A university group that builds 3D models of corridors, tunnels and roads needs a hand-pushed mapping cart. One person walks it along the route while it records everything around it. Today the instruments are carried and set up at each station, which costs a day for every building. The group's own workshop, with ordinary machines and hand tools, will build the cart, look after it and move its instruments as the research changes.

The cart has to carry a laser scanner that sees all round the line of travel, a second one for the floor, six network cameras and the computers that store their data. No cord may trail while it records. Bystanders walk past, so one button within the pusher's reach must stop both scanners without ending the recording on the computers. This is a premium research tool: good data matters more than cost, but only one cart has to pay for whatever is made for it.

| Target or limit | Value |
|---|---|
| Number | 1 a year |
| Size, rolling straight and set up to record | at most 1,500 long, 800 wide, 1,650 mm high |
| Mass, complete | at most 170 kg |
| Surroundings | 360 degrees; rings at most 100 mm apart at 4 km/h |
| Floor | 70 degree fan; strip at least 1.4 m wide; lines at most 5 mm apart at 4 km/h |
| Cameras | six, each aimed by hand about two axes and locked |
| Computers | 19 inch units to IEC 60297, at least 10 units of height; must take the group's 2-unit server, 680 mm deep |
| Supply | 230 V, 520 W; 10 minutes of recording away from the mains |
| Ground | 20 mm door sills; parks on a 1 in 12 ramp |
| Lasers | class 2 or lower |
| Surroundings in use | dry, dusty, 0 to 30 °C |

---

**What the route does to the cart**

I size everything for the full 170 kg. On an uneven floor a stiff frame can rock on two wheels, so one wheel may carry 85 kg, or 834 N. Pushing up a 1 in 12 ramp takes about 170 x 9.81 x (1/12 + 0.03) = 190 N, with 0.03 for rolling drag. Parked there, the brakes must hold 170 x 9.81 / 12 = 139 N. At 4 km/h the cart covers 1,111 mm a second, which sets both scanners' speeds.

**Keeping the cart out of its own picture**

The obvious place for the all-round scanner is the middle of the deck. Its axis would then lie 70 mm above a deck 600 mm wide, which hides 2 x atan(300/70) = 154 of the 360 degrees. So the deck overhangs the base by 280 mm and the scanner looks forward over its end. A side camera tilted 45 degrees forward reaches 148 mm ahead of its tilt joint, which is 14 mm past the rails, and the head's opening is 10 mm wide. A scan plane 10 mm ahead of the rails would lose 9 mm of its light to that camera, so it lies 25 mm ahead of the rails and 21 mm ahead of their end caps.

The floor scanner hangs under the same overhang, its lid 2 mm below the all-round scanner's plate. Its fan falls about 197 mm ahead of the base, while the front tyres reach only 30 mm ahead.

The overhang costs little. If all the instruments, at most 20 kg with their brackets, sat on the front cross rail, 320 mm ahead of the front posts' centre and with the rear posts 800 mm behind that, each deck rail would sag by 98 x 320² x 1,120 / (3 x 69,000 x 100,000) = 0.5 mm.

**A frame that can be rearranged**

A welded frame of 40 x 40 x 2 steel tube would do the job, but it weighs about 2.4 kg/m against 1.9 for 40 x 40 aluminium slot profile, and every moved camera would need new holes. I take the profile, in 6063-T6. Four cross rails tie the base and three the deck. Four posts stand against the outer faces of the rails, 600 mm apart inside, held by cast corner brackets.

Hands that push by the rear posts can be crushed in a door frame. So a bar of the same profile lies between these posts, 1,080 mm above the floor, and keeps the hands inside the frame. It leaves 102 mm above the cabinet; the roof needs 37 mm of lift and 21 mm for its antenna to come out beneath.

**Wheels for sills**

Pushed slowly, a 260 mm wheel needs 0.63 of its load to climb a 20 mm sill; a 100 mm wheel needs 1.33. So I buy pneumatic 260 mm wheels with forks rated at 100 kg, above the 85 kg case. The front pair is fixed, which keeps the scanners on line. The rear pair swivels near the pusher's hands and has total-lock brakes.

Each hub runs on two 6004 bearings, with turned bushes and a spacer clamped by an M12 bolt. Half of 834 N acts 12.5 mm from the fork's leg: 417 x 12.5 = 5.2 N m, or about 56 MPa at the thread's core.

**Cabinet and rack**

The frame's posts are too far apart for 19 inch panels and would leave mains equipment open at the sides. A cabinet 596 x 900 x 618 mm fits between them with 2 mm on each side. It is folded from 1.5 mm steel, welded and powder-coated, and holds 12 units on galvanised uprights 780 mm apart, enough for the 680 mm server.

The front is open and the rear panel slotted. Carrying off 520 W at a 15 K rise takes 520 / (1.2 x 1005 x 15) = 0.029 m³/s. Through 108 slots with 0.05 m² between them, that is 0.6 m/s.

**The all-round scanner**

The laser has to fire along the axis of rotation at a 45 degree mirror, and a motor on that axis would block it. So the head turns on a hollow spindle with an 18 mm bore in two 6805 bearings, and the motor sits beside it. A 16 to 60 tooth belt turns 12 mN m into 45 mN m, of which I count on 40. The head, about 0.8 kg and 45 mm in radius, has 0.5 x 0.8 x 0.045² = 0.0008 kg m² and reaches 15 rev/s in about 2 s. Rings then lie 1,111 / 15 = 74 mm apart.

The window leans 10 degrees so that its reflection misses the receiver. The housing is milled from 6061, with a rolled hood pressed on foam against dust.

**The floor scanner**

A single turning mirror would need 1,111 / 5 = 222 rev/s for 5 mm lines. A wheel with six mirrors needs 37. Mine runs at 60 rev/s, straight on a flat 25 mN m motor, and draws 360 lines a second, 3.1 mm apart. The beam turns downward about 1.11 m above the floor, so 70 degrees cover 2 x 1.11 x tan 35 = 1.55 m.

**Six cameras, aimed by hand**

Each camera has a pan yoke locked by three screws and a tilt foot clamped by two. The lead runs through both joints, so it does not swing about when the camera is aimed. Bodies, hoods and domes are turned and milled from 6061 and sealed by O-rings. Four cameras stand on the deck and two hang below it.

**Supply, stop and cables**

Server 350 W, switch with cameras 100 W, and scanners and receiver about 41 W come to 491 W before conversion losses. A 1,000 VA rack UPS feeds them all and is charged through a rear inlet. Its batteries hold 36 x 9 = 324 Wh.

A latching button at the rear opens the 24 V feed of both scanners only. Their 24 V cables run in the frame's slots under snap-in strips. Camera leads drop to couplers near the roof's front edge, and patch cables go on to the switch.

**Making one, and getting back in**

For one cart I avoid tooling: sawn profile, laser-cut and folded sheet, milling and turning, and sintered nylon for two small shapes. Small circuit boards of three kinds are made to order; nearly everything else is bought. Laser cutting, sintering and powder coating go beyond a workshop with ordinary machines and must be ordered outside, which the group has yet to agree to.

The base and castors come first, then the cabinet. The rack is lowered in with its switch, because the switch's 482.6 mm ears do not pass the 452 mm front opening. Server, UPS and shelf go in from the rear. Posts, push bar, deck and instruments follow. Later, with its earth strap and antenna lead undone and the timing terminal lifted off it, the roof comes off with two screws, and the switch lifts out alone.

**Check against the brief**

- Number: met; nothing needs tooling.
- Size: length and height met, at about 1,365 of 1,500 and, with a deck camera aimed up and tilted 45 degrees to the rear, 1,195 + 173 + 148 = 1,516 of 1,650 mm. Width missed: it is 710 mm while the two hanging cameras point down, but aimed straight out to both sides they make it about 820 mm. Tilted 45 degrees to the rear as well, each hood reaches 148 mm beyond its column's middle, which makes 2 x (301 + 148) = 898 mm and misses the limit of 800. They must hang 60 mm further in, on longer foot plates, for 898 - 2 x 60 = 778 mm. Still to be worked out are a place further back for the left one, clear of the floor fan, and new ways for the leads and couplers that hang there.
- Mass: met; the parts add up to about 152 kg, and the wedges for sills to 1 kg more, of the 170 allowed. To be weighed.
- Surroundings: 74 mm rings where 100 are allowed, met. The full circle is clear on paper: the edge of the light passes 21 - 5 = 16 mm ahead of the end caps, and 20 - 14 = 6 mm ahead of a side camera tilted 45 degrees forward; to be tested.
- Floor: 70 degrees, a strip of 1.55 m (at least 1.4) and lines 3.1 mm apart (at most 5), met.
- Cameras: six with two locked axes, met.
- Computers: 12 units where 10 are asked for, and the 680 mm server between uprights 780 mm apart, met.
- Supply: the 491 W above leaves only 29 W for conversion losses and for charging while the cart runs on the mains, so 520 W is to be measured. If it is exceeded, a UPS with smaller losses and a charger that can be limited must replace this one. Ten minutes needs 87 Wh of the 324, but lead batteries give much less at this rate and in the cold; to be worked out from their discharge table, then tested. While they last, no cord trails.
- Stop button: met; it sits 900 mm above the floor, 180 mm below the push bar's middle, and leaves the computers on the UPS. The lasers go dark at once, but the scanners coast to rest, as they have no brakes; how long that takes is to be timed.
- Sills: missed without help, to be tested with it. With half of the 170 kg on the front wheels, a slow climb takes 0.63 x 834 = 525 N, more than one person can push steadily, so the cart would have to roll at the sill with some speed. Instead four wooden wedges go with it, two for each side of a sill, 12 x 20 = 240 mm long and 120 mm wide, which cut the push to the ramp's 190 N. Whether stopping to lay them suits the group is still to be asked.
- Parking: to be tested.
- Lasers: class 1 and class 2, met.
- Dust and 0 to 30 °C: the floor scanner and the cameras are sealed, with sealant in the threads of the four hanger screws that pass through the floor scanner's wall, and the all-round scanner has foam and a labyrinth; to be tested, as is the temperature. For the cabinet dust is missed: it is open in front, and nothing filters the air that server and UPS draw in through the rear slots. All its openings need filter mats. Still to be worked out are how the cables pass the front one and how a hand reaches the UPS, and the airflow has to be measured through them.

What I accept or must still change:

- The model below still lacks the hanging cameras' place further in, the cabinet's filter mats, the sill wedges and a wheel's turn sensor; all four hold up its release.
- A rear castor turned sideways reaches 460 mm from the middle, so the cart must enter doors rolling straight.
- Camera tilt is 45 degrees across the column but only about 32 along it, and neighbours limit some aims further.
- Without wheel sensors, stretches without sky rest on the receiver's inertial unit. In corridors and tunnels that is the whole route, and its drift isn't worked out. This stays open: a turn sensor on a fixed front wheel must be added before release.

design.py (build123d, millimetres) builds the pieces and their assembly, and ends with product, the parts list, where each made piece names the folder of its shop programs. Its other words: bodies: what moves as one, the first standing still; joins: how the copies of a body hold; joints: a tree, each at 0 in the pose drawn; stops: copies that meet at the end of a range; couples: gears, screws, belts and cables; rolls: how it runs on the floor; cables: drawn only; order: each copy with the way it comes from, and how far; show: about six seconds of the product at work; along: threaded on before the wire is fixed; yearly: how many are made in a year; spec: the ratings, loads, sizes and flows of such a product; drives: what moves each axis. Part 1 of 5:

FILE: design.py
"""Hand-pushed mapping cart: a slot-profile frame on four pneumatic castors, a 19 inch cabinet
a 360 degree scanner, a 70 degree road scanner and six network cameras."""
import math
from functools import cache

from build123d import *


# ---- Frame: slot profile 40 x 40, slot 8
PROFILE, PROFILE_R = 40, 4
SLOT, LIP, CHAMBER, SLOT_DEPTH, CORE, KEY_HOLE = 8.2, 4.3, 20, 12.2, 6.8, 7
VOID, VOID_AT, CORE_THREAD, CONNECTOR = 6, 15, 20, (36, 16, 2)
WIDTH, BASE_Z, BASE_LENGTH = 600, 300, 920
DECK_TOP, OVERHANG = 1195, 280
FRONT_POST, REAR_POST, POST_YS = 900, 930, (60, 860)
BASE_CROSS_YS = (20, 180, 740, 900)
DECK_CROSS_YS = (-260, -110, 82)
BRACKET, BRACKET_LEG, BRACKET_CHEEK, BRACKET_BOSS, END_CAP = 38, 6, 3, (9, 4.5), 4
COVER_W, COVER_T, COVER_BARB, RAIL_COVER, POST_COVER = 11, 0.8, (0.4, 1.5), 750, 60
RAIL_COVER_Y, POST_COVER_Z, PUSH_BAR_Z = 465, 1030, 1080
HALF = PROFILE / 2
RAIL_X, POST_X = WIDTH / 2 - HALF, WIDTH / 2 + HALF
CROSS_LENGTH, DECK_LENGTH = WIDTH - 2 * PROFILE, BASE_LENGTH + OVERHANG
BASE_KEY_HOLES, DECK_KEY_HOLES = (*BASE_CROSS_YS, POST_YS[1]), [y + OVERHANG for y in (*DECK_CROSS_YS, POST_YS[1])]

# ---- Castors: pneumatic wheel 3.00-4
TYRE_D, TYRE_W, TREAD, TREAD_BLOCKS, RIM_D, RIM_SEAT, RIM_W = 260, 82, 3, 30, 132, 104, 60
FRONT_WHEEL_X, FRONT_AXLE_Y, FORK_T, FORK_GAP, FORK_TOP, FORK_LENGTH = 217, 100, 5, 88, 156, 196
FORK_BOLT_X, AXLE_D = 32, 12
SWIVEL_X, SWIVEL_Y, TRAIL, FORK_RIBS = 240, 820, 90, (122, 68)
HUB_W, HUB_BEARING, AXLE_BORE, AXLE_COLLAR = 75, (20, 42, 12), 12.2, 26  # bearing 6004
CASTOR_PLATE, CASTOR_HOLES = (110, 137.5), (77.5, 105)  # EN 12532 top plate
BRAKE_PIVOT, BRAKE_PIN, BRAKE_EYE, BRAKE_TAIL, BRAKE_PLAY, BRAKE_TRAVEL = (-50, 125), 6, 8, 18, 0.2, 12
PEDAL_W, PEDAL_T, PEDAL_R, PEDAL_YS, PEDAL_Z = 72, 4, 15, (2, 120), 137
ADAPTER, ADAPTER_T, ADAPTER_SHIFT, ADAPTER_BOLT_XS = (150, 196), 8, -17, (-76, 8)

# ---- Cabinet, and its rack to IEC 60297
SHEET, SHEET_R, HEAVY = 1.5, 2, 2
CAB_FRONT, CAB_WIDTH, CAB_DEPTH, CAB_HEIGHT, CAB_RIM, CAB_POST, RECESS = 10, 596, 900, 618, 38, 50, 15
OPENING, OPENING_H, OPENING_CUT, NOTCH, NOTCH_H, NOTCH_RELIEF = 452, 466, 26, 352, 20, (10, 5)
DOOR_HOLES, DOOR_HOLE_PITCH = {6: 284, 3: 480}, 526  # diameter: width
VENT, VENT_PITCH, VENTS = (4, 16), 20, 39
REAR_OPENING, PANEL_H, PANEL_DROP, PANEL_SCREW, PANEL_SLOT = (488, 460), 500, 19, (200, 240), (60, 8)
HAND_WINDOW, HAND_WINDOW_AT, ENTRY_X, ENTRY_Z, STRAP_X, PANEL_STUD, ROOF_EARTH = (132, 56), (144, 168), 215, 251, 150, (0, -180), (40, 320)
SURROUND_W, SURROUND_FLANGE, ROOF_SCREW_X, ROOF_SCREW_IN, TONGUE, TONGUE_X, TAB_PLAY = 586, 28, 100, 17, (20, 4), 215, 0.4
ANTENNA, ANTENNA_AT, GLAND_HOLE = (66, 21), (80, 290), 12.3
STOP_HOLE, STOP_BODY, STOP_TRAVEL = 22.3, (30, 42), 4  # IEC 60947-5-1
INLET_X, INLET_HOLE, INLET_FLANGE, INLET_SCREW, INLET_DEPTH = 60, (27.5, 20), (50, 22.5, 3), 20, 44  # IEC 60320 C14
HOLD_DOWN_YS, EARTH_STUD, LUG_T, LUG_LENGTH = (-390, 390), (-190, -385), 0.8, 20
U, RACK_US, RACK_HOLES, RACK_PITCH, RACK_CLEAR, RACK_PANEL, CAGE = 44.45, 12, (6.35, 22.225, 38.1), 465.1, 450, 482.6, 9.5
RACK_Z, RACK_FRONT, RACK_REAR, UPRIGHT_FACE, UPRIGHT_SIDE = 365.5, 70, 850, 22, 60
RAIL_BOLT_IN, RAIL_BOLT_PITCH, DEPTH_RAIL_HOLES, DEPTH_RAIL, RAIL_TAB, SHIM = 38, 45, (-4, 3), (40, 15), 12, (20, 30, 1.5)
GUIDE, GUIDE_LENGTH, SHELF, SHELF_DROP = (47, 56), 740, (430, 240), 8
SWITCH_U, UPS_U, SHELF_U, STRIP_U = 10, 1, 8, 10
SWITCH, SERVER, UPS = (445, 300, 44), (430, 680, 86), (440, 535, 86)
SERVER_Z, SLIDE_H, CASE_WALL, EAR = 604, 38, 1.5, 2
PORT_XS, PORT_PITCH, PORT_ROWS = (15, 105), 14, (14, 30)
LAN_XS, LAN_Z = (-28, -8, 12), 20
SUPPLY_AT, RECEIVER_AT, FUSE_BOARD_AT = (-135, -120), (140, -120), (0, -120)  # on the shelf
SUPPLY, SUPPLY_INLET_X, RECEIVER, UNIT_SCREW = (97, 129, 30), -26, (85, 130, 36), 40
FUSE_BOARD, FUSE_BOARD_HOLES, FUSE_XS, TERMINAL_Y, STOP_TERMINAL_X = (80, 64), (72, 56), (-22, 0, 22), 25, -18
DRIVER_PLUGS = {"supply": (-19, 22), "module": (15, 22), "motor": (20, -22), "halls": (4, -22), "encoder": (-16, -22)}
DRIVER_BOARD, DRIVER_HOLES, PCB, STANDOFF = (70, 56), (62, 48), 1.6, 6
CAB_Z, CAB_Y = BASE_Z + PROFILE, CAB_FRONT + CAB_DEPTH / 2
RACK_H, RACK_SIDE = RACK_US * U, RACK_CLEAR / 2 + UPRIGHT_FACE
RAIL_BOLT_Y, RAIL_FACE = (RACK_REAR - RACK_FRONT) / 2 - RAIL_BOLT_IN, RACK_SIDE + SHIM[2]
CAB_MID, RECESS_Y, RACK_MID = CAB_HEIGHT / 2, CAB_DEPTH / 2 - RECESS, RACK_Z + RACK_H / 2
RAIL_ZS = [RACK_MID + k * RAIL_BOLT_PITCH for k in DEPTH_RAIL_HOLES]

# ---- Cameras: z along the lens, +y toward the bracket
CAM_D, CAM_LENGTH, CAM_BODY, CAM_FLATS, CAM_FACETS, CAM_PAD = 82, 220, 84, 80, 16, 20
CAM_BORE, CAM_THREAD, CAM_SPIGOT, SEAL_ROOT, SEAL_W, CARRIER_Y = 70, 76, 12, 73.6, 2.5, -32
CAM_GROOVES, CAM_GROOVE, FLUTE, FLUTES = (5, 10, 14), (1.2, 0.8), (3, 0.4), 5
WINDOW_D, GLASS, GLASS_Z = 50, (56, 2), 99.7
CAM_SCREW_ZS, HINGE_X, HINGE_D, HINGE_ZS, LINK_ZS, LINK_W = (-20, 0, 24), -46.5, 10, (-16, 36), (-6, 21), 4
BAR, BAR_ZS = (3, 8), (-30, 24)
LINK_PLAY, HINGE_BORE, HINGE_SLEEVE, COLUMN_THREAD, PIVOT_HOLE, FOOT_WALL_Y, CAM_BORE_CORNER, FOOT_THREAD = 0.4, 4.2, (4.3, 6, 10), 12, 5.1, 29, 6.5, 7.5
CARRIER_T, CARRIER_W, CARRIER_ZS, CARRIER_TOP, SENSOR_HOLE, BOARD_POST, RING_POST = 4, 26, (-44, 40), 26, 19, 3, 50
LENS_LENGTH, LENS_FOAM, LEAD_PLUG, LEAD_SOCKET = 53, (18, 26, 3), (7.5, 4.5, 9), (2, -38)
NET_HOLES, LED_RING, LED_PLUG_X, GROMMET_D, FOOT_SCREW_Z = ((-8, -34), (8, 12)), (58, 27), 21, 10, 20
COLUMN, COLUMN_R, COLUMN_TAPER, NECK, PAN_Z, CAM_OFFSET = 44, 10, 2, 44, 173, 125
FOOT, FOOT_T, FOOT_R, FOOT_HOLES = 68, 6, 12, (21, 27)
COLUMN_BORE, COLUMN_SCREW, PAN_D, PAN_DEPTH, PAN_LOCK_Y, LEAD_HOLE_Z = 28, 14.5, 24, 56, -12, 22
COLLAR_T, YOKE_SPIGOT, YOKE_W, YOKE_GAP, YOKE_R, YOKE_BORE, PIVOT = 4, 38, 28, 14, 10, 10, 19
TILT, TILT_T, TILT_LENGTH, TILT_R, TILT_PLAY = 45, 4, 54, 14.8, 0.1
PIVOT_Y, TILT_HALF = CAM_OFFSET - NECK - PIVOT, (YOKE_W + TILT_PLAY) / 2 + TILT_T
DECK_CAMERAS = {"upper right": (79, 2, 43, -90), "upper left": (-158, 2, 139, -90), "right": (186, 1, -19, -90), "left": (-234, 1, 193, -90)}  # x, cross rail, aim, link angle
FREE_AIMS = {"upper right": 52, "upper left": 120}  # at which these two clear their neighbours through the whole tilt; the others do so when level
HANGING_CAMERAS = {"lower right": (1, -80, -86, 90), "lower left": (-1, -56, -97, 0)}  # side, y, aim, link angle

# ---- Main scanner: z forward along its axis, from the flange's face
SCANNER_X, SCANNER_Y, SCANNER_R, SCANNER_PLATE = -33, -267, 58, (160, 50, 12)
FLANGE_T, BACK_T, HOOD_LENGTH, HOOD_R, HOOD_T, BASE_T, HOOD_SEAT = 35, 18, 118, 56, 2, 10, 4
FLANGE_BOSS, FLANGE_NOTCH, FLANGE_NOTCH_X = (110, 1.5), (14, 8, 2.5), 27
FLANGE_FLOOR, BACK_FLOOR, ROOM_R, ROOM_CORNER, FOAM_W, HOOD_FOAM, HOOD_GAP, HOOD_LIFT = 8, 5, 52, 8, 3, 2, 1.35, 1.25
BASE_RIB_W, BASE_RIB_H = 3, 5
TIE_R, TIE_ANGLES, TIE_D, CORNER_SCREW = 48, (90, -35, 215), 7, (50, -53)
HEAD_R, HEAD_GAP, HEAD_TIP, HEAD_NOSE, BEAM_Z, HEAD_ANGLE = 45, 1, 56, 13, 38, 50
HEAD_WINDOW, HEAD_PANE_X, HEAD_APERTURE = (30, 14), 19, (20, 10)
PANE_TILT, BALANCE_D, BALANCE_DEPTH, BALANCE_X, BELT_TRAVEL = 10, 12, 18.5, -31, 2
LABYRINTH, LABYRINTH_DEPTH, LABYRINTH_PLAY = (39.5, 43.5), 3.5, 0.5
HEAD_BEARING, BEARING_GAP, CARTRIDGE_D, CARTRIDGE_PILOT, CARTRIDGE_PCD, RING_CLEAR = (25, 37, 7), 20, 52, 2, 45, 33  # bearing 6805
JOURNAL_GRIP, RING_PLAY, WAVE_SPRING, SPRING_ROOM = 0.006, 0.02, (32, 36.6, 0.4), 2  # k5 and H7
SPINDLE_FLANGE, SPINDLE_NECK, SPINDLE_BORE, SPINDLE_FLAT, POST_D, POST_TOP = (44, 9), 28.5, 18, (11.9, 6), 16, 50
HEAD_SCREW_SPREAD, HEAD_SCREW_SEAT, HEAD_DOWEL_X, POST_DOWEL_X, POST_DOWEL_OUT = 45, 27, -18.5, -5.3, 3
DOWEL, SMALL_DOWEL, DISC, DISC_PILOT = (3, 12), (2, 8), (25, 60, 1), 2
HEAD_BORE, HEAD_BORE_Z, MOTOR_PLATE_T, MOTOR_X, MOTOR_D, MOTOR_PCD = 30, 47, 3, 38.5, 22, 17
BELT_PITCH, BELT_W, BELT_T, BIG_TEETH, SMALL_TEETH, BELT_Z, PULLEY_END = 2, 6, 0.8, 60, 16, -58, -66  # GT2
READER_AT, RANGER_SCREW, BACK_SOCKETS, DRIVER_Z, SCANNER_BOLTS = (-33, 6), 16, (39, -10), -112, ((40, -130), (22, -142))
SCANNER_BOLT_X, LAMP_Z, COVER_EDGE, SQUARE_WASHER = 70, -124, 1, (10, 1.5)
TIE_THREAD, HEAD_THREAD, POST_THREAD, CORNER_THREAD, PILOT_D = 11, 8, 5.5, 11, 41
TIE_PILOT, RANGER_PILOT, PILOT_DEPTH = 6.5, 20, 1.5
NET_THREAD, POWER_THREAD, SOCKET_PITCH, SOCKET_SHANK, NET_FLANGE, SOCKET_TAIL = 20, 12, 1.5, 6, (24, 2), 16  # both scanners' sockets
POWER_BARREL, POWER_OUTLET, POWER_TAIL_D = (5, 13), (24, 21), 9  # M12 x 1 to IEC 61076-2-101
SCANNER_Z = DECK_TOP + SCANNER_PLATE[2] + SCANNER_R
HOOD_FRONT = HOOD_SEAT - FLANGE_T
HOOD_REAR = HOOD_FRONT - HOOD_LENGTH
BACK_Z = HOOD_REAR + HOOD_SEAT - BACK_T
TIE_LENGTH = 2 * PILOT_DEPTH - FLANGE_FLOOR - BACK_Z - BACK_FLOOR
REAR_BEARING_Z = -FLANGE_FLOOR - 2 * HEAD_BEARING[2] - BEARING_GAP
STACK_END, SPINDLE_END = REAR_BEARING_Z - SPRING_ROOM, PULLEY_END - DISC_PILOT
TIE_SPOTS = [(TIE_R * math.cos(math.radians(a)), TIE_R * math.sin(math.radians(a))) for a in TIE_ANGLES]
CARTRIDGE_SPOTS = [(x * CARTRIDGE_PCD / math.sqrt(8), y * CARTRIDGE_PCD / math.sqrt(8)) for x in (-1, 1) for y in (-1, 1)]
HEAD_SCREW_Z = HEAD_GAP + SPINDLE_FLANGE[1] / 2

# ---- Road scanner: from the middle of its underside
ROAD, ROAD_R, ROAD_X, ROAD_Z, ROAD_FLOOR, ROAD_LID = (179, 107, 130), 4, -37, 1063, 15, 12
FIN_GROOVE, FIN_PITCH, FINS, FIN_END, ROAD_PADS, ROAD_PAD = (2.5, 3), 10, 9, 12, (-58, 25), (26, 6, 1.5)
SILL, SILL_X, SILL_T, ROAD_CHAMFER = (134, 93), -9, 5, 3
ROAD_THREAD, CHASSIS_THREAD, CAP_THREAD_DEPTH, PORT_D, PORT_DEPTH, WHEEL_BORE, FIN_CUTTER = 11, 8, 6, 17, 17, 8, 50
ROAD_WALL, ROAD_CORNER, ROAD_SCREW, LID_POCKET = 7, 16, (82.5, 46.5), 8
CASE_CORD, CASE_GROOVE, CASE_GROOVE_OUT, GASKET_T, GASKET_SET = 1.5, (2, 1.15), 2.2, 1, 0.8
FAN_SLOT, FAN_AT, FAN_PANE, FAN_PANE_Z = (84, 20), (-8, -12), (94, 30, 2), 10
CAP, CAP_Y, CAP_SCREWS, PORT_Y, CAP_PORT_ZS = (6, 30, 118), 37, ((40, 50), (40, 88)), 35, (31, 68)
CHASSIS, CHASSIS_T, CHASSIS_Y, CHASSIS_SCREW = (140, 90, 26), 3, 18, (55, 36)
WHEEL_AT, WHEEL_FLATS, WHEEL_T, WHEEL_PCD, FACET, FLAT_MOTOR, FLAT_MOTOR_PCD = (12, 70), 54, 20, 17, (30, 19), (45, 18), 22
LASER_AT, LASER_SCREW, ROAD_DRIVER_AT, LEAD_BUSH, LEAD_BUSHES = (-56, 50), 12, (8, 68), (10, 13), ((56, 70), (-46, 84))
HANGER, HANGER_T, HANGER_BOLTS, HANGER_SCREWS = (140, 62, 38), 4, (-50, 0, 50), (30, (-22, -50))
ROAD_Y = (DECK_CROSS_YS[0] + DECK_CROSS_YS[1]) / 2
HANGER_Z = DECK_TOP - PROFILE - ROAD_Z

PITCH = {2.5: 0.45, 3: 0.5, 4: 0.7, 5: 0.8, 6: 1, 8: 1.25, 10: 1.5, 12: 1.75}
CLEAR = {2.5: 2.9, 3: 3.4, 4: 4.5, 5: 5.5, 6: 6.6, 8: 9, 10: 11, 12: 13}
WASHER_T, TOOTHED_T, NYLON_T = {8: 1.6, 10: 2, 12: 2.5}, 0.8, 0.5
LEAD_IN, PRESS, SLIP, COUNTERBORE_M3 = 0.5, 0.02, 0.02, 6
CLINCH = {5: (6.4, 8.7, 2), 6: (8.7, 11, 4)}  # hole, body, height
X, Y, Z = Vector(1, 0, 0), Vector(0, 1, 0), Vector(0, 0, 1)
CUT = Mode.SUBTRACT


# ======================================================================== Drawing helpers

def segments(points, closed=True):
    """Lines (start, end) and arcs (start, middle, end) through (u, v) points; a third number rounds that corner."""
    spots, ends = [Vector(p[0], p[1]) for p in points], []
    for k, p in enumerate(points):
        if len(p) < 3 or not p[2]:
            ends.append((spots[k],))
            continue
        a, b = (spots[k - 1] - spots[k]).normalized(), (spots[(k + 1) % len(spots)] - spots[k]).normalized()
        half = math.acos(a.dot(b)) / 2
        reach = p[2] / math.tan(half)
        ends.append((spots[k] + a * reach, spots[k] + (a + b).normalized() * (p[2] / math.sin(half) - p[2]), spots[k] + b * reach))
    out = []
    for here, there in zip(ends, ends[1:] + ends[:1] if closed else ends[1:]):
        out += [here] * (len(here) == 3) + [(here[-1], there[0])] * ((here[-1] - there[0]).length > 1e-6)
    return out


def outline(points, plane=Plane.XY):
    """A sketch inside those points."""
    with BuildSketch(plane) as sketch:
        with BuildLine():
            for s in segments(points):
                Line(*s) if len(s) == 2 else ThreePointArc(*s)
        make_face()
    return sketch.sketch


def strip(points, t, r, plane):
    """The section of a bent sheet that lies to the left of those points; r is the inside radius."""
    spots = [Vector(*p) for p in points]
    ways = [(b - a).normalized() for a, b in zip(spots, spots[1:])]
    near, far = [], []
    for spot, a, b in zip(spots, ways[:1] + ways, ways + ways[-1:]):
        turn, other = a.cross(b).Z, spot + Z.cross(a + b) * (t / (1 + a.dot(b)))
        radii = (0, 0) if abs(turn) < 1e-9 else (r + t, r) if turn > 0 else (r, r + t)
        near.append((spot.X, spot.Y, radii[0]))
        far.append((other.X, other.Y, radii[1]))
    return outline(near + far[::-1], plane)


def rounded(w, h, r, x=0, y=0):
    """The corners of a rounded rectangle."""
    return [(x + a * w / 2, y + b * h / 2, r) for a, b in ((-1, -1), (1, -1), (1, 1), (-1, 1))]


def grid(w, h, x=0, y=0):
    return [p[:2] for p in rounded(w, h, 0, x, y)]


def facing(at, z, x=None):
    """A place at that point whose z looks that way."""
    return Location(Plane(Vector(at), z_dir=z) if x is None else Plane(Vector(at), x_dir=x, z_dir=z))


def block(xs, ys, zs, mode=Mode.ADD):
    with Locations((sum(xs) / 2, sum(ys) / 2, sum(zs) / 2)):
        Box(abs(xs[1] - xs[0]), abs(ys[1] - ys[0]), abs(zs[1] - zs[0]), mode=mode)


def pegs(d, spots, along, length, mode=Mode.ADD):
    with Locations(*[facing(s, along) for s in spots]):
        Cylinder(d / 2, length, align=(Align.CENTER, Align.CENTER, Align.MIN), mode=mode)


def holes(d, spots, along, depth):
    pegs(d, spots, along, depth, CUT)


def tapped(d, spots, along, depth):
    """Blind threads, with the tap drill three pitches deeper."""
    holes(d, spots, along, depth)
    holes(round(d - PITCH[d], 1), spots, along, depth + 3 * PITCH[d])


def sunk(d, spots, along, depth):
    """Holes for ISO 10642 countersunk screws."""
    holes(CLEAR[d], spots, along, depth)
    with Locations(*[facing(s, along) for s in spots]):
        Cone(1.12 * d, 0.5 * d, 0.62 * d, align=(Align.CENTER, Align.CENTER, Align.MIN), mode=CUT)


def turned(points, mode=Mode.ADD):
    """Revolves (radius, z) points about z."""
    revolve(outline(points, Plane.XZ), Axis.Z, mode=mode)


def female(d, spots, along, depth):
    return [{"male": False, "d": d, "pitch": PITCH[d], "from": list(Vector(s)), "to": list(Vector(s) + along * depth)} for s in spots]


@cache
def make_sleeve(bore, outside, length):
    """A plain ring or tube: bearing rings, washers, spacers."""
    with BuildPart() as part:
        turned([(bore / 2, 0), (outside / 2, 0), (outside / 2, length), (bore / 2, length)])
    return part.part


# ======================================================================== Standard parts

@cache
def make_screw(standard, d, length):
    with BuildPart() as part:
        shank = [(0, -length), (d / 2 - d / 12, -length), (d / 2, d / 12 - length)]
        if standard == "ISO7380":
            r, top = {3: 5.7, 4: 7.6, 5: 9.5, 6: 10.5, 8: 14}[d] / 2, 0.55 * d
            turned(shank + [(d / 2, 0), (r, 0), (r, 0.15 * top), (0.8 * r, 0.6 * top, d / 2), (0.4 * r, top), (0, top)])
        elif standard == "ISO4762":
            r, top = {2.5: 4.5, 3: 5.5, 4: 7}[d] / 2, d
            turned(shank + [(d / 2, 0), (r, 0), (r, 0.9 * top), (0.9 * r, top), (0, top)])
        elif standard == "ISO10642":
            top = 0
            turned(shank + [(d / 2, -0.62 * d), (1.12 * d, 0), (0, 0)])
        elif standard == "ISO4026":
            top = 0
            turned(shank + [(d / 2, 0), (0, 0)])
        else:
            turned(shank + [(d / 2, 0), (0, 0)])
            with BuildSketch():
                RegularPolygon(0.75 * d, 6, major_radius=False)
            extrude(amount=0.625 * d)
        if standard != "ISO4017":
            with BuildSketch(Plane.XY.offset(top)):
                RegularPolygon(d / 4 if standard == "ISO4026" else 0.3 * d, 6, major_radius=False)
            extrude(amount=-0.33 * d, mode=CUT)
    return part.part


@cache
def make_nut(d, flats, height, collar=0):
    """The collar holds a nylon insert."""
    with BuildPart() as part:
        with BuildSketch():
            RegularPolygon(flats / 2, 6, major_radius=False)
            Circle(d / 2, mode=CUT)
        extrude(amount=height)
        if collar:
            turned([(d / 2, height), (0.47 * flats, height), (0.4 * flats, height + collar), (d / 2, height + collar)])
    return part.part


@cache
def make_clinch_nut(d):
    shank, body, height = CLINCH[d]
    with BuildPart() as part:
        turned([(d / 2, -0.9), (shank / 2, -0.9), (shank / 2, 0), (body / 2, 0), (body / 2, height), (d / 2, height)])
    return part.part


@cache
def make_stud():
    with BuildPart() as part:
        turned([(0, 0), (2.5, 0), (2.5, 11.4), (1.9, 12), (0, 12)])
    return part.part


def make_dowel(d, length):
    r, lead = (d + 0.008) / 2, d / 10  # m6
    with BuildPart() as part:
        turned([(0, 0), (r - lead, 0), (r, lead), (r, length - lead), (r - lead, length), (0, length)])
    return part.part


@cache
def make_slot_nut(d):
    """z = 0 is the profile's face; x runs along the slot."""
    with BuildPart() as part:
        half = [(3.9, -2.3), (3.9, -LIP), (8, -LIP), (8, -7.5), (5.2, -10.3)]
        extrude(outline(half + [(-u, v) for u, v in half[::-1]], Plane.YZ), amount=10 if d == 8 else 5, both=True)
        holes(d, [(0, 0, 0)], -Z, SLOT_DEPTH)
    return part.part


def make_connector():
    """Lies in a side rail's slot under the core screw; its tabs reach into the cross rail's slots, so that this can't turn. z = 0 is the side rail's face."""
    end, t = CONNECTOR[0] / 2, CONNECTOR[2]
    with BuildPart() as part:
        block((-end, end), (-CONNECTOR[1] / 2, CONNECTOR[1] / 2), (LIP, LIP + t))
        for s in (-1, 1):
            block((s * (end - t), s * end), (-4, 4), (-3, LIP))
        holes(8.4, [(0, 0, LIP)], Z, t)
    return part.part


@cache
def make_cage_nut():
    """z = 0 is the back of the upright's face."""
    with BuildPart() as part:
        block((-6, 6), (-6, 6), (-5, 0))
        block((-4.65, 4.65), (-4.65, 4.65), (0, 1.8))
        holes(6, [(0, 0, -5)], Z, 7)
    return part.part


@cache
def make_standoff(length):
    with BuildPart() as part:
        with BuildSketch():
            RegularPolygon(2.75, 6, major_radius=False)
        extrude(amount=length)
        pegs(3, [(0, 0, 0)], -Z, 5 if length == STANDOFF else 8)
        holes(3, [(0, 0, length)], -Z, 5)
    return part.part


@cache
def make_gland():
    with BuildPart() as part:
        turned([(3, -8), (6, -8), (6, 5.5), (8.3, 5.5), (8.3, 17, 4), (6, 22), (3, 22)])
        with BuildSketch():
            RegularPolygon(7.5, 6, major_radius=False)
            Circle(3, mode=CUT)
        extrude(amount=3.5)
    return part.part


@cache
def make_grommet():
    with BuildPart() as part:
        turned([(2.15, -16), (GROMMET_D / 2 + 0.25, -16), (GROMMET_D / 2 + 0.25, 0), (2.15, 0)])
    return part.part


@cache
def make_plug():
    """RJ45 plug with its boot; z = 0 is the socket's mouth, the latch lies toward +y."""
    with BuildPart() as part:
        block((-5.85, 5.85), (-4, 4), (-13.8, 2))
        extrude(outline([(4, -13.5), (6.1, -13.5), (6.1, -4.5), (6.7, -2.1), (6.1, -2.1), (6.1, 4), (5.3, 4), (5.3, -12), (4, -12)], Plane.YZ), amount=2, both=True)
        with BuildSketch(Plane.XY.offset(2)):
            RectangleRounded(12.6, 9.4, 2)
        with BuildSketch(Plane.XY.offset(12)):
            RectangleRounded(12.6, 9.4, 2)
        with BuildSketch(Plane.XY.offset(22)):
            RectangleRounded(7.4, 7.4, 3)
        loft(ruled=True)
        holes(5.4, [(0, 0, 22)], -Z, 20)
    return part.part


def sockets(places):
    """RJ45 sockets (IEC 60603-7) with the catch for the plug's latch."""
    with Locations(*places):
        block((-6, 6), (-4.1, 4.1), (-14, 0), CUT)
        block((-2.5, 2.5), (4, 6.2), (-14, 0), CUT)
        block((-2.5, 2.5), (4, 7), (-14, -2), CUT)


@cache
def make_coupler():
    """Weatherproof RJ45 socket on a camera's lead; the socket looks down."""
    with BuildPart() as part:
        turned([(0, 0), (10.5, 0), (10.5, 14), (13.5, 14, 1), (13.5, 40, 3), (5.5, 45), (4, 62), (2.3, 62), (2.3, 30), (0, 30)])
        with PolarLocations(14.5, 8):
            block((-1.8, 1.8), (-1.5, 1.5), (15, 36), CUT)
        sockets([facing((0, 0, 0), -Z, X)])
    return part.part


NET_MOUTH = Pos(0, 0, NET_FLANGE[1])


def make_network_socket():
    """Sealed RJ45 panel socket with a lead to the inside; z = 0 lies on the wall."""
    with BuildPart() as part:
        turned([(0, -SOCKET_TAIL), (8, -SOCKET_TAIL), (8, -SOCKET_SHANK), (NET_THREAD / 2, -SOCKET_SHANK), (NET_THREAD / 2, 0), (NET_FLANGE[0] / 2, 0), (NET_FLANGE[0] / 2, NET_FLANGE[1], 1),
                (0, NET_FLANGE[1])])
        sockets([NET_MOUTH])
    return part.part


def make_power_socket():
    """Its moulded tail carries the lead through the wall."""
    with BuildPart() as part:
        pegs(POWER_TAIL_D, [(0, 0, 0)], -Z, SOCKET_TAIL)
        pegs(POWER_THREAD, [(0, 0, -SOCKET_SHANK)], Z, SOCKET_SHANK + POWER_BARREL[1])
        with BuildSketch():
            RegularPolygon(7.5, 6, major_radius=False)
        extrude(amount=3)
        holes(8.3, [(0, 0, POWER_BARREL[1])], -Z, 8)
    return part.part


def make_power_plug():
    """Angled, with its lead toward +y; z = 0 lies on the wall that carries the socket."""
    mouth, seat = POWER_BARREL
    with BuildPart() as part:
        turned([(0, mouth + 1), (4, mouth + 1), (4, seat), (POWER_THREAD / 2, seat), (POWER_THREAD / 2, mouth), (7.3, mouth), (7.3, 15), (6.5, 15), (6.5, 27, 3), (0, 27)])
        pegs(10, [(0, 0, POWER_OUTLET[1])], Y, POWER_OUTLET[0])
        holes(4.7, [(0, 8, POWER_OUTLET[1])], Y, POWER_OUTLET[0])
    return part.part


def make_earth_lug():
    with BuildPart() as part:
        extrude(outline([(-5, -5, 5), (5, -5, 5), (5, 4), (2.4, 10), (-2.4, 10), (-5, 4)]), amount=LUG_T)
        pegs(5, [(0, 9, 2.5)], Y, LUG_LENGTH - 9)
        holes(3.5, [(0, 11, 2.5)], Y, LUG_LENGTH)
        holes(5.3, [(0, 0, 0)], Z, LUG_T)
    return part.part


@cache
def make_terminal():
    with BuildPart() as part:
        extrude(outline([(-4, 0), (4, 0), (4, 7), (2.5, 11), (-2.5, 11), (-4, 7)], Plane.YZ), amount=5.5, both=True)
        holes(3, [(-2.5, 0, 11), (2.5, 0, 11)], -Z, 2)
    return part.part


# ======================================================================== Frame

def profile_section():
    root, shoulder = HALF - SLOT_DEPTH, HALF - 8
    flank = [(HALF, SLOT / 2), (HALF - LIP, SLOT / 2), (HALF - LIP, CHAMBER / 2), (shoulder, CHAMBER / 2), (root, CHAMBER / 2 - shoulder + root)]
    side = [(HALF, -HALF, PROFILE_R)] + [(u, -v) for u, v in flank] + flank[::-1]
    with BuildSketch() as sketch:
        add(outline([(p[0] * c - p[1] * s, p[0] * s + p[1] * c, *p[2:]) for c, s in ((1, 0), (0, 1), (-1, 0), (0, -1)) for p in side]), mode=Mode.REPLACE)
        Circle(CORE / 2, mode=CUT)
        with GridLocations(2 * VOID_AT, 2 * VOID_AT, 2, 2):
            RectangleRounded(VOID, VOID, 1.5, mode=CUT)
    return sketch.sketch


def rail(length, key_holes=(), tapped_ends=False):
    with BuildPart() as part:
        extrude(profile_section(), amount=length)
        if key_holes:
            holes(KEY_HOLE, [(-HALF, 0, z) for z in key_holes], X, PROFILE)
        if tapped_ends:
            holes(8, [(0, 0, 0), (0, 0, length - CORE_THREAD)], Z, CORE_THREAD)
    return part.part


def make_base_rail():
    return rail(BASE_LENGTH, BASE_KEY_HOLES)


def make_deck_rail():
    return rail(DECK_LENGTH, DECK_KEY_HOLES)


def make_cross_rail():
    return rail(CROSS_LENGTH, tapped_ends=True)


def make_front_post():
    return rail(FRONT_POST)


def make_rear_post():
    return rail(REAR_POST, [PUSH_BAR_Z - BASE_Z])


def make_push_bar():
    return rail(WIDTH, tapped_ends=True)


def make_corner_bracket():
    """Two bosses take the pegs of a cover, which is left off."""
    middle, inward = (BRACKET + BRACKET_LEG) / 2, -(X + Y).normalized()
    bosses = [(middle, middle, s * (BRACKET - BRACKET_BOSS[0] - 1) / 2) for s in (-1, 1)]
    with BuildPart() as part:
        extrude(outline([(0, 0), (BRACKET, 0), (BRACKET, BRACKET_LEG), (BRACKET_LEG, BRACKET), (0, BRACKET)]), amount=BRACKET / 2, both=True)
        extrude(outline([(BRACKET_LEG, BRACKET_LEG, 2), (PROFILE, BRACKET_LEG), (BRACKET_LEG, PROFILE)]), amount=BRACKET / 2 - BRACKET_CHEEK, both=True, mode=CUT)
        holes(CLEAR[8], [(HALF, 0, 0)], Y, BRACKET_LEG)
        holes(CLEAR[8], [(0, HALF, 0)], X, BRACKET_LEG)
        pegs(BRACKET_BOSS[0], bosses, inward, middle + 1)
        holes(BRACKET_BOSS[1], bosses, inward, middle / 2)
    return part.part


def make_end_cap():
    with BuildPart() as part:
        extrude(outline(rounded(PROFILE, PROFILE, PROFILE_R)), amount=END_CAP)
        fillet(part.edges().group_by(Axis.Z)[-1], 1.5)
        pegs(CORE + 0.06, [(0, 0, 0)], -Z, 10)
    return part.part


def make_slot_cover(length):
    """Snaps behind a slot's lips and keeps a cable in it. z = 0 is the profile's face; x runs along the slot."""
    side, tip = SLOT / 2, -LIP - COVER_BARB[1]
    half = [(COVER_W / 2, COVER_T), (COVER_W / 2, 0), (side, 0), (side, -LIP), (side + COVER_BARB[0], -LIP), (side - COVER_T / 2, tip), (side - COVER_T, tip), (side - COVER_T, 0)]
    with BuildPart() as part:
        extrude(outline(half + [(-u, v) for u, v in half[::-1]], Plane.YZ), amount=length / 2, both=True)
    return part.part


# ======================================================================== Castors: the origin is the middle of the axle

def make_tyre():
    side = TYRE_W / 2
    centre, seat, lip = TYRE_D / 2 - TREAD - side, RIM_SEAT / 2, RIM_D / 2
    with BuildPart() as part:
        with BuildSketch(Plane.XZ):
            with BuildLine():
                Polyline((centre, side), (centre - 6, side - 0.6), (lip + 5, side - 6), (lip, RIM_W / 2), (seat, RIM_W / 2), (seat, 0))
                mirror(about=Plane.XZ)
                ThreePointArc((centre, side), (centre + side, 0), (centre, -side))
            make_face()
            with Locations((centre + 2, 0)):
                Circle(side - 8, mode=CUT)
        revolve(axis=Axis.Z)
        blocks = []
        for row in range(-4, 5):
            lean = math.radians(15 * row)
            out = Vector(math.cos(lean), 0, math.sin(lean))
            top = Vector(centre, 0, 0) + out * (side + TREAD - (1 if row else 0.5))
            along, across = math.pi * top.X / TREAD_BLOCKS - 2.4, 9.4
            knob = extrude(outline([(along, 0), (0, across), (-along, 0), (0, -across)], Plane(top, x_dir=Y, z_dir=out)), amount=-TREAD - 2, mode=Mode.PRIVATE)
            blocks += [Rot(Z=(k + row / 2) * 360 / TREAD_BLOCKS) * knob for k in range(TREAD_BLOCKS)]
        add(blocks)
    return part.part


def make_inner_tube():
    with BuildPart() as part:
        with BuildSketch(Plane.XZ):
            with Locations((TYRE_D / 2 - TREAD - TYRE_W / 2 + 2, 0)):
                Circle(TYRE_W / 2 - 8.1)
                Circle(TYRE_W / 2 - 9.5, mode=CUT)
        revolve(axis=Axis.Z)
    return part.part


def make_rim():
    seat, lip, edge, hub = RIM_SEAT / 2, RIM_D / 2, RIM_W / 2, HUB_BEARING[1] / 2 + 3
    half = [(seat, edge), (lip, edge), (lip + 1, edge + 3.5, 1.5), (lip - 3, edge + 3.5, 2), (lip - 5, edge + 1.6), (seat - 1.6, edge + 1.6, 3), (seat - 2.5, 12, 6),
          (38, 1.6, 6), (hub, 1.6)]
    with BuildPart() as part:
        turned(half + [(p[0], -p[1], *p[2:]) for p in half[::-1]])
        pegs(7, [(0, -40, 0)], Vector(0, 0.2, 1), 28)  # valve
    return part.part


def make_hub():
    seat, end = (HUB_BEARING[1] - 1.5 * PRESS) / 2, HUB_W / 2
    half = [(HUB_BEARING[1] / 2 + 3, end), (seat + LEAD_IN, end), (seat, end - LEAD_IN), (seat, end - HUB_BEARING[2]), (seat - 2.5, end - HUB_BEARING[2])]
    with BuildPart() as part:
        turned(half + [(r, -z) for r, z in half[::-1]])
    return part.part


BUSH_SKIN = [(9.5, 0.5), (9.99, 1), (9.99, HUB_BEARING[2]), (AXLE_COLLAR / 2, HUB_BEARING[2]), (AXLE_COLLAR / 2, HUB_BEARING[2] + (FORK_GAP - HUB_W) / 2)]
AXLE_SPACER = HUB_W - 2 * HUB_BEARING[2]


def make_axle_bush():
    with BuildPart() as part:
        turned([(AXLE_BORE / 2, BUSH_SKIN[0][1])] + BUSH_SKIN + [(AXLE_BORE / 2, BUSH_SKIN[-1][1])])
    return part.part


def make_axle_spacer():
    return make_sleeve(AXLE_BORE, AXLE_COLLAR, AXLE_SPACER)


def fork(top, top_gap, side, rib_length):
    """A pressed fork whose ribbed legs lean out to top_gap, cut to that side view."""
    legs = [(-FORK_GAP / 2, -30), (-FORK_GAP / 2, 30), (-top_gap / 2, top - FORK_T)]
    extrude(strip(legs + [(-u, v) for u, v in legs[::-1]], FORK_T, FORK_T, Plane.XZ), amount=2 * TRAIL, both=True)
    extrude(outline(side, Plane.YZ), amount=top_gap, both=True, mode=Mode.INTERSECT)
    holes(AXLE_BORE, [(-FORK_GAP, 0, 0)], X, 2 * FORK_GAP)
    rib = revolve(outline([(0, 0), (4.6, 6, 6), (4.6, rib_length - 6, 6), (0, rib_length)], Plane.XZ), Axis.Z, mode=Mode.PRIVATE)
    for s in (-1, 1):
        lean = Vector(s * (top_gap - FORK_GAP) / 2, 0, top - FORK_T - 30)
        add(facing(Vector(s * (FORK_GAP / 2 + FORK_T), 0, 30) + lean * 0.03, lean, Y) * rib)


FORK_BOLTS = grid(2 * FORK_BOLT_X, BASE_CROSS_YS[1] - BASE_CROSS_YS[0])


def make_fixed_fork():
    top, end = BASE_Z - TYRE_D / 2, FORK_LENGTH / 2
    with BuildPart() as part:
        fork(top, FORK_TOP, [(-end, top + 1), (-end, top - 15), (-76, 85, 80), (0, -42, 20), (76, 85, 80), (end, top - 15), (end, top + 1)], FORK_RIBS[0])
        holes(CLEAR[8], [(x, y, top) for x, y in FORK_BOLTS], -Z, FORK_T)
    return part.part


SWIVEL_TOP, RACE_H = BASE_Z - ADAPTER_T - TYRE_D / 2, 19


def make_swivel_fork():
    top = SWIVEL_TOP - FORK_T - RACE_H
    with BuildPart() as part:
        fork(top, FORK_GAP + 12, [(-TRAIL - 48, top + 1), (-TRAIL - 48, top - 20, 8), (-40, 66, 70), (-20, -22, 18), (22, -22, 18), (24, 105, 40), (-32, top - 7), (-32, top + 1)], FORK_RIBS[1])
        pegs(70, [(0, -TRAIL, top)], Z, 4)
        holes(20.2, [(0, -TRAIL, top - FORK_T)], Z, FORK_T + 4)
        (y, z), lug_x = BRAKE_PIVOT, PEDAL_W / 2 + BRAKE_PLAY
        lug = [(y - BRAKE_EYE, top), (y - BRAKE_EYE, z - BRAKE_EYE, BRAKE_EYE), (y + BRAKE_EYE, z - BRAKE_EYE, BRAKE_EYE), (y + BRAKE_EYE, top)]
        for s in (-1, 1):  # lugs for the brake pedal
            extrude(outline(lug, Plane.YZ.offset(s * lug_x)), amount=PEDAL_T, dir=X * s)
            holes(BRAKE_PIN + BRAKE_PLAY, [(s * lug_x, y, z)], X * s, PEDAL_T)
    return part.part


def make_brake_pedal():
    """Trodden down, its plate presses into the tread; its arms meet the fork's head at both ends of the travel.
    The catch that holds it up or down and locks the swivel is left out"""
    (y, z), (start, end), lean = BRAKE_PIVOT, PEDAL_YS, math.radians(BRAKE_TRAVEL)
    eye, top, inner = BRAKE_EYE - BRAKE_PLAY / 2, PEDAL_Z + PEDAL_T, PEDAL_W / 2 - PEDAL_T
    ridge, heel = y - eye * math.tan(lean / 2), y + BRAKE_TAIL + 2
    tail = ridge - BRAKE_TAIL * math.cos(lean)
    arm = [(tail, z - eye, 4), (heel, z - eye, 20), (start + PEDAL_R, PEDAL_Z - PEDAL_T, 20), (end - 2 * PEDAL_R, PEDAL_Z - PEDAL_T), (end - PEDAL_R, PEDAL_Z), (end, PEDAL_Z), (end, top),
           (start, top), (heel, z + eye), (ridge, z + eye, eye), (tail, z + eye - BRAKE_TAIL * math.sin(lean), 2)]
    with BuildPart() as part:
        extrude(outline(arm, Plane.YZ), amount=PEDAL_W / 2, both=True)
        block((-inner, inner), (tail - 1, end), (0, PEDAL_Z), CUT)
        block((-inner, inner), (tail - 1, start), (0, top), CUT)
        fillet(part.edges().filter_by(Axis.Z).group_by(Axis.Y)[-1], PEDAL_R - 1)
        for s in (-1, 1):
            pegs(BRAKE_PIN, [(s * PEDAL_W / 2, y, z)], X * s, BRAKE_PLAY + PEDAL_T)
    return part.part


def make_swivel_plate():
    """Top plate, ball race and king pin; z = 0 is the mounting face."""
    under = -FORK_T - RACE_H
    with BuildPart() as part:
        extrude(outline(rounded(*CASTOR_PLATE, 12)), amount=-FORK_T)
        turned([(0, -FORK_T), (45, -FORK_T), (45, under + 0.5, 4), (35.1, under + 0.5), (35.1, under + 4.05), (10, under + 4.05), (10, under - FORK_T - 0.1),
              (16, under - FORK_T - 0.1), (15, under - FORK_T - 4), (0, under - FORK_T - 4)])
        with BuildSketch():
            with Locations(*grid(*CASTOR_HOLES)):
                SlotOverall(13.3, 11)
        extrude(amount=-FORK_T, mode=CUT)
    return part.part


ADAPTER_BOLTS = [(x, y - SWIVEL_Y) for x in ADAPTER_BOLT_XS for y in BASE_CROSS_YS[2:]]


def make_adapter_plate():
    """The origin lies on the swivel's axis; turned half round it serves the left side."""
    with BuildPart() as part:
        extrude(outline(rounded(*ADAPTER, 10, ADAPTER_SHIFT)), amount=ADAPTER_T)
        holes(CLEAR[8], [(x, y, 0) for x, y in ADAPTER_BOLTS], Z, ADAPTER_T)
        sunk(10, [(x, y, ADAPTER_T) for x, y in grid(*CASTOR_HOLES)], -Z, ADAPTER_T)
    return part.part


# ======================================================================== Cabinet: the origin is the middle of its underside

def tray(rear_fold=RECESS):
    """Floor and roof: four flanges; front and back fold in again to form the door's recess."""
    w, d, bend = CAB_WIDTH / 2, CAB_DEPTH / 2, SHEET + SHEET_R
    extrude(strip([(-w, CAB_RIM), (-w, 0), (w, 0), (w, CAB_RIM)], SHEET, SHEET_R, Plane.XZ), amount=d - bend, both=True)
    ends = [(RECESS - d, CAB_RIM), (-d, CAB_RIM), (-d, 0), (d, 0), (d, CAB_RIM), (d - rear_fold, CAB_RIM)]
    extrude(strip(ends, SHEET, SHEET_R, Plane.YZ), amount=w - bend, both=True)


ROOF_SCREWS = [(s * ROOF_SCREW_X, RECESS_Y - ROOF_SCREW_IN) for s in (-1, 1)]


def make_cabinet_floor():
    with BuildPart() as part:
        tray()
        with BuildSketch(Plane.YZ):
            with Locations((0, CAB_RIM / 2 + 2)):
                with GridLocations(VENT_PITCH, 0, VENTS, 1):
                    SlotOverall(VENT[1], VENT[0], rotation=90)
        extrude(amount=WIDTH, both=True, mode=CUT)
        holes(CLEAR[8], [(x, y, 0) for x in (-RAIL_X, RAIL_X) for y in HOLD_DOWN_YS], Z, SHEET)
        holes(5, [(*EARTH_STUD, 0)], Z, SHEET)
    return part.part


def make_cabinet_roof():
    """Pushed rearward, its two tongues enter the front surround; two screws from above hold it at the rear."""
    with BuildPart() as part:
        tray(RECESS - TONGUE[1] - 1)
        for x in (-TONGUE_X, TONGUE_X):
            half, tip = TONGUE[0] / 2, TONGUE[1] - RECESS_Y
            extrude(outline([(x - half, -RECESS_Y), (x + half, -RECESS_Y), (x + half, tip, 2), (x - half, tip, 2)], Plane.XY.offset(CAB_RIM)), amount=-SHEET)
        holes(CLEAR[5], [(x, y, 0) for x, y in ROOF_SCREWS], Z, SHEET)
        holes(5, [(*ROOF_EARTH, 0)], Z, SHEET)
        holes(GLAND_HOLE, [(*ANTENNA_AT, 0)], Z, SHEET)
    return part.part


def make_cabinet_wall():
    w, d = CAB_WIDTH / 2, CAB_DEPTH / 2
    post = [(w - CAB_POST, RECESS - d), (w - CAB_POST, -d), (w, -d)]
    with BuildPart() as part:
        extrude(strip(post + [(u, -v) for u, v in post[::-1]], SHEET, SHEET_R, Plane.XY.offset(CAB_RIM)), amount=CAB_HEIGHT - 2 * CAB_RIM)
    return part.part


SURROUND_TOP = CAB_MID - SHEET


def tab_slots(spots, w, h):
    with BuildSketch(Plane.XZ) as slots:
        with Locations(*spots):
            Rectangle(w + TAB_PLAY, h + TAB_PLAY)
    extrude(slots.sketch, amount=SHEET, both=True, mode=CUT)


def surround():
    """The frame behind the recess; y = 0 is its outer face, z = 0 the cabinet's middle. Its top flange carries the roof, and four slots place the depth rails."""
    extrude(strip([(SURROUND_FLANGE, SURROUND_TOP), (0, SURROUND_TOP), (0, -SURROUND_TOP)], SHEET, SHEET_R, Plane.YZ), amount=SURROUND_W / 2, both=True)
    tab_slots([(s * (RAIL_FACE + SHEET / 2), z - CAB_Z - CAB_MID) for s in (-1, 1) for z in RAIL_ZS], SHEET, RAIL_TAB)


def make_front_surround():
    w, h, notch = OPENING / 2, OPENING_H / 2, OPENING_H / 2 + NOTCH_H
    relief_x, relief_z = NOTCH / 2 - NOTCH_RELIEF[0], notch + NOTCH_RELIEF[1]
    corner = [(w, h - OPENING_CUT, 2), (w - OPENING_CUT, h, 2), (NOTCH / 2, h, 2), (NOTCH / 2, relief_z, 1), (relief_x, relief_z, 1), (relief_x, notch, 1)]
    top = corner + [(-u, v, r) for u, v, r in corner[::-1]]
    with BuildPart() as part:
        surround()
        extrude(outline(top + [(-u, -v, r) for u, v, r in top], Plane.XZ), amount=SHEET, both=True, mode=CUT)
        tab_slots([(x, CAB_MID - CAB_RIM + SHEET / 2) for x in (-TONGUE_X, TONGUE_X)], TONGUE[0] + TAB_PLAY, SHEET + TAB_PLAY)
        for d, width in DOOR_HOLES.items():  # for a door or cover that is left off
            holes(d, [(x, 0, z) for x, z in grid(width, DOOR_HOLE_PITCH)], Y, SHEET)
    return part.part


def make_rear_surround():
    """Above its opening are the stop button, the mains inlet, two cable glands and two earth studs."""
    with BuildPart() as part:
        surround()
        for opening in (rounded(*REAR_OPENING, 4, 0, -PANEL_DROP), rounded(*INLET_HOLE, 2, -INLET_X, ENTRY_Z)):
            extrude(outline(opening, Plane.XZ), amount=SHEET, both=True, mode=CUT)
        holes(CLINCH[5][0], [(x, 0, z) for x, z in grid(*[2 * v for v in PANEL_SCREW], 0, -PANEL_DROP)], Y, SHEET)
        holes(CLINCH[5][0], [(x, ROOF_SCREW_IN, SURROUND_TOP) for x, _ in ROOF_SCREWS], -Z, SHEET)
        holes(GLAND_HOLE, [(x, 0, ENTRY_Z) for x in (-ENTRY_X, ENTRY_X)], Y, SHEET)
        holes(5, [(x, 0, ENTRY_Z) for x in (-STRAP_X, STRAP_X)], Y, SHEET)
        holes(STOP_HOLE, [(0, 0, ENTRY_Z)], Y, SHEET)
        holes(CLEAR[3], [(s * INLET_SCREW - INLET_X, 0, ENTRY_Z) for s in (-1, 1)], Y, SHEET)
    return part.part


def make_rear_panel():
    """Its y runs downward. A hand reaches the UPS's buttons through the window."""
    vents = [at for at in GridLocations(PANEL_SLOT[0] + 12, 3 * PANEL_SLOT[1], 6, 19)
             if abs(at.position.X - HAND_WINDOW_AT[0]) > HAND_WINDOW[0] / 2 or abs(at.position.Y - HAND_WINDOW_AT[1]) > HAND_WINDOW[1] / 2]
    with BuildPart() as part:
        with BuildSketch():
            RectangleRounded(CAB_WIDTH - 2 * CAB_POST - 3, PANEL_H, 3)
            with Locations(*vents):
                SlotOverall(*PANEL_SLOT, mode=CUT)
            with Locations(HAND_WINDOW_AT):
                RectangleRounded(*HAND_WINDOW, 10, mode=CUT)
        extrude(amount=SHEET)
        holes(CLEAR[5], [(x, y, 0) for x, y in grid(*[2 * v for v in PANEL_SCREW])], Z, SHEET)
        holes(5, [(*PANEL_STUD, 0)], Z, SHEET)
    return part.part

def make_depth_rail():
    """A channel with a tab in each surround; x = 0 is the face that the uprights bolt to."""
    h, leg = DEPTH_RAIL[0] / 2, DEPTH_RAIL[1]
    with BuildPart() as part:
        extrude(strip([(leg, h), (0, h), (0, -h), (leg, -h)], SHEET, SHEET_R, Plane.XZ), amount=RECESS_Y - SHEET, both=True)
        block((0, SHEET), (-RECESS_Y, RECESS_Y), (-RAIL_TAB / 2, RAIL_TAB / 2))
        holes(CLINCH[6][0], [(0, y, 0) for y in (-RAIL_BOLT_Y, RAIL_BOLT_Y)], X, SHEET)
    return part.part


def make_shim():
    """Chosen to fill the gap that the rack leaves to a depth rail; its slot opens toward +y."""
    with BuildPart() as part:
        extrude(outline(rounded(*SHIM[:2], 2)), amount=SHIM[2])
        extrude(outline(rounded(CLEAR[6], SHIM[1] + CLEAR[6], CLEAR[6] / 2, 0, SHIM[1] / 2)), amount=SHIM[2], mode=CUT)
    return part.part


def make_upright():
    """The origin is the middle of its outer corner; the punched face looks toward -y."""
    with BuildPart() as part:
        extrude(strip([(-UPRIGHT_FACE, 0), (0, 0), (0, UPRIGHT_SIDE)], HEAVY, SHEET_R, Plane.XY), amount=RACK_H / 2, both=True)
        with BuildSketch(Plane.XZ):
            with Locations(*[(RACK_PITCH / 2 - RACK_SIDE, u * U + h - RACK_H / 2) for u in range(RACK_US) for h in RACK_HOLES if 0 < u * U + h - CAGE < RACK_H - 2 * CAGE]):
                Rectangle(CAGE, CAGE)
        extrude(amount=-HEAVY, mode=CUT)
        holes(CLEAR[6], [(0, RAIL_BOLT_IN, k * RAIL_BOLT_PITCH) for k in range(-5, 6)], -X, HEAVY)
    return part.part


GUIDE_BOLT_Z = RACK_H / 2 + DEPTH_RAIL_HOLES[0] * RAIL_BOLT_PITCH - UPS_U * U


def make_ups_guide():
    """z = 0 is the face that the UPS stands on."""
    with BuildPart() as part:
        extrude(strip([(-GUIDE[0], -HEAVY), (0, -HEAVY), (0, GUIDE[1])], HEAVY, SHEET_R, Plane.XZ), amount=GUIDE_LENGTH / 2, both=True)
        holes(CLEAR[6], [(0, y, GUIDE_BOLT_Z) for y in (-RAIL_BOLT_Y, RAIL_BOLT_Y)], -X, HEAVY)
    return part.part


SHELF_POSTS = grid(*FUSE_BOARD_HOLES, *FUSE_BOARD_AT)
SHELF_SCREWS = [(x, y + s * UNIT_SCREW) for x, y in (SUPPLY_AT, RECEIVER_AT) for s in (-1, 1)]


def make_shelf():
    """y = 0 is the face of the rear uprights, z = 0 the foot of its rack unit."""
    w, depth, h = SHELF[0] / 2, SHELF[1], U - 0.45
    with BuildPart() as part:
        extrude(strip([(-w, h), (-w, -SHELF_DROP), (w, -SHELF_DROP), (w, h)], HEAVY, SHEET_R, Plane.XZ.offset(10)), amount=depth - 10)
        extrude(strip([(RACK_PANEL / 2, HEAVY), (w - HEAVY, HEAVY), (w - HEAVY, -10)], HEAVY, SHEET_R, Plane.XY), amount=h)
        extrude(strip([(HEAVY - w, -10), (HEAVY - w, HEAVY), (-RACK_PANEL / 2, HEAVY)], HEAVY, SHEET_R, Plane.XY), amount=h)
        holes(CLEAR[6], [(s * RACK_PITCH / 2, 0, z) for s in (-1, 1) for z in RACK_HOLES[::2]], Y, HEAVY)
        holes(CLEAR[3], [(x, y, -SHELF_DROP) for x, y in SHELF_SCREWS + SHELF_POSTS], Z, HEAVY)
    return part.part


# ======================================================================== Rack units, bought: y = 0 is the end toward the front of the cart

def case(size, start=0):
    w, depth, h = size
    block((-w / 2, w / 2), (start, depth), (0, h))
    block((CASE_WALL - w / 2, w / 2 - CASE_WALL), (start + CASE_WALL, depth - CASE_WALL), (CASE_WALL, h - CASE_WALL), CUT)


def ears(w, y, zs, screw_zs):
    for s in (-1, 1):
        block((s * w / 2, s * RACK_PANEL / 2), (y, y + EAR), zs)
    holes(CLEAR[6], [(s * RACK_PITCH / 2, y, z) for s in (-1, 1) for z in screw_zs], Y, EAR)


def grille(xs, zs, size, y=0):
    with Locations(*[(x, y, z) for x in xs for z in zs]):
        Box(size[0], 8, size[1], mode=CUT)


MAINS_MOUTH = [(-12, -8), (12, -8), (12, 4), (8, 8), (-8, 8), (-12, 4)]  # IEC 60320 C13 and C14


def mains_inlet(x, y, z):
    extrude(outline([(x + u, z + v) for u, v in MAINS_MOUTH], Plane.XZ.offset(-y)), amount=12, both=True, mode=CUT)


@cache
def make_mains_plug():
    with BuildPart() as part:
        extrude(outline([(u + math.copysign(PRESS, u), v) for u, v in MAINS_MOUTH], Plane.XY.offset(-11.5)), amount=33)
        turned([(0, 21.5), (6, 21.5), (4.6, 34), (3.5, 34), (3.5, 24), (0, 24)])
    return part.part


def heat_sink(x, y, z, size, height):
    block((x - size / 2, x + size / 2), (y - size / 2, y + size / 2), (z, z + 4))
    with Locations((x, y, z + height / 2)):
        with GridLocations(size / 8, 0, 8, 1):
            Box(size / 24, size, height)


PORTS = [facing((x + (k - 2.5) * PORT_PITCH, -4, z), -Y, X * up) for x in PORT_XS for k in range(6) for z, up in zip(PORT_ROWS, (-1, 1))]
PORT_BLOCK, UPLINK_X = (88, 4, 40), (152, 220)


def make_switch_case():
    with BuildPart() as part:
        case(SWITCH)
        ears(SWITCH[0], -EAR, (0, SWITCH[2]), RACK_HOLES[::2])
        for s in (-1, 1):
            block((s * (SWITCH[0] / 2 - 2), s * SWITCH[0] / 2), (-EAR, 0), (0, SWITCH[2]))
        for x in PORT_XS:
            block((x - PORT_BLOCK[0] / 2, x + PORT_BLOCK[0] / 2), (0, CASE_WALL), PORT_BLOCK[1:], CUT)
        grille(range(-60, 61, 8), (22,), (4, 28), SWITCH[1])
        mains_inlet(-170, SWITCH[1], 22)
    return part.part


def make_switch_bezel():
    with BuildPart() as part:
        block((2 - SWITCH[0] / 2, UPLINK_X[0]), (-4, 0), (0, SWITCH[2]))
        for x in PORT_XS:
            block((x - PORT_BLOCK[0] / 2, x + PORT_BLOCK[0] / 2), (-4, 0), PORT_BLOCK[1:], CUT)
        with Locations(*[(x, -4, SWITCH[2] - 3) for x in range(-160, -40, 16)]):
            Box(12, 4, 2, mode=CUT)
        pegs(7, [(-205, -4, 10)], -Y, 1)  # mode button
    return part.part


def make_switch_ports():
    with BuildPart() as part:
        for x in PORT_XS:
            block((x - PORT_BLOCK[0] / 2, x + PORT_BLOCK[0] / 2), (-4, 24), PORT_BLOCK[1:])
        block((PORT_XS[0], PORT_XS[1]), (12, 24), PORT_BLOCK[1:])
        sockets(PORTS)
    return part.part


def make_switch_uplink():
    with BuildPart() as part:
        block(UPLINK_X, (-4, 0), (0, SWITCH[2]))
        grille(range(172, 216, 6), (30,), (3.5, 7), -5)
        grille(range(166, 216, 5), (20,), (3, 3), -5)
        pegs(7, [(158, -4, 32)], -Y, 5)
    return part.part


def make_switch_board():
    with BuildPart() as part:
        block((-90, 215), (24, 280), (6, 7.6))
        pegs(6, [(x, y, CASE_WALL) for x, y in grid(280, 230, 62, 152)], Z, 4.5)
        for x in (0, 70, 140):
            heat_sink(x, 110, 7.6, 40, 18)
    return part.part


def make_switch_supply():
    with BuildPart() as part:
        block((-215, -105), (40, SWITCH[1] - CASE_WALL), (CASE_WALL, 39))
        mains_inlet(-170, SWITCH[1], 22)
    return part.part


def make_slide():
    """Outer member with a tab at each end; x = 0 is the server's side, z = 0 its underside."""
    end = (RACK_REAR - RACK_FRONT) / 2
    with BuildPart() as part:
        block((1, 9.5), (-end - EAR, end + EAR), (0, SLIDE_H))
        block((1, 7.5), (-end - EAR, end + EAR), (3, SLIDE_H - 3), CUT)
        for s in (-1, 1):
            block((9.5, (RACK_PANEL - SERVER[0]) / 2), (s * end, s * (end + EAR)), (0, SLIDE_H))
            holes(CLEAR[6], [((RACK_PITCH - SERVER[0]) / 2, s * end, SLIDE_SCREW_Z - SERVER_Z)], Y * s, EAR)
            holes(9, [(0, s * (end - k), SLIDE_H / 2) for k in (22, 50, 78)], X, 10)
    return part.part
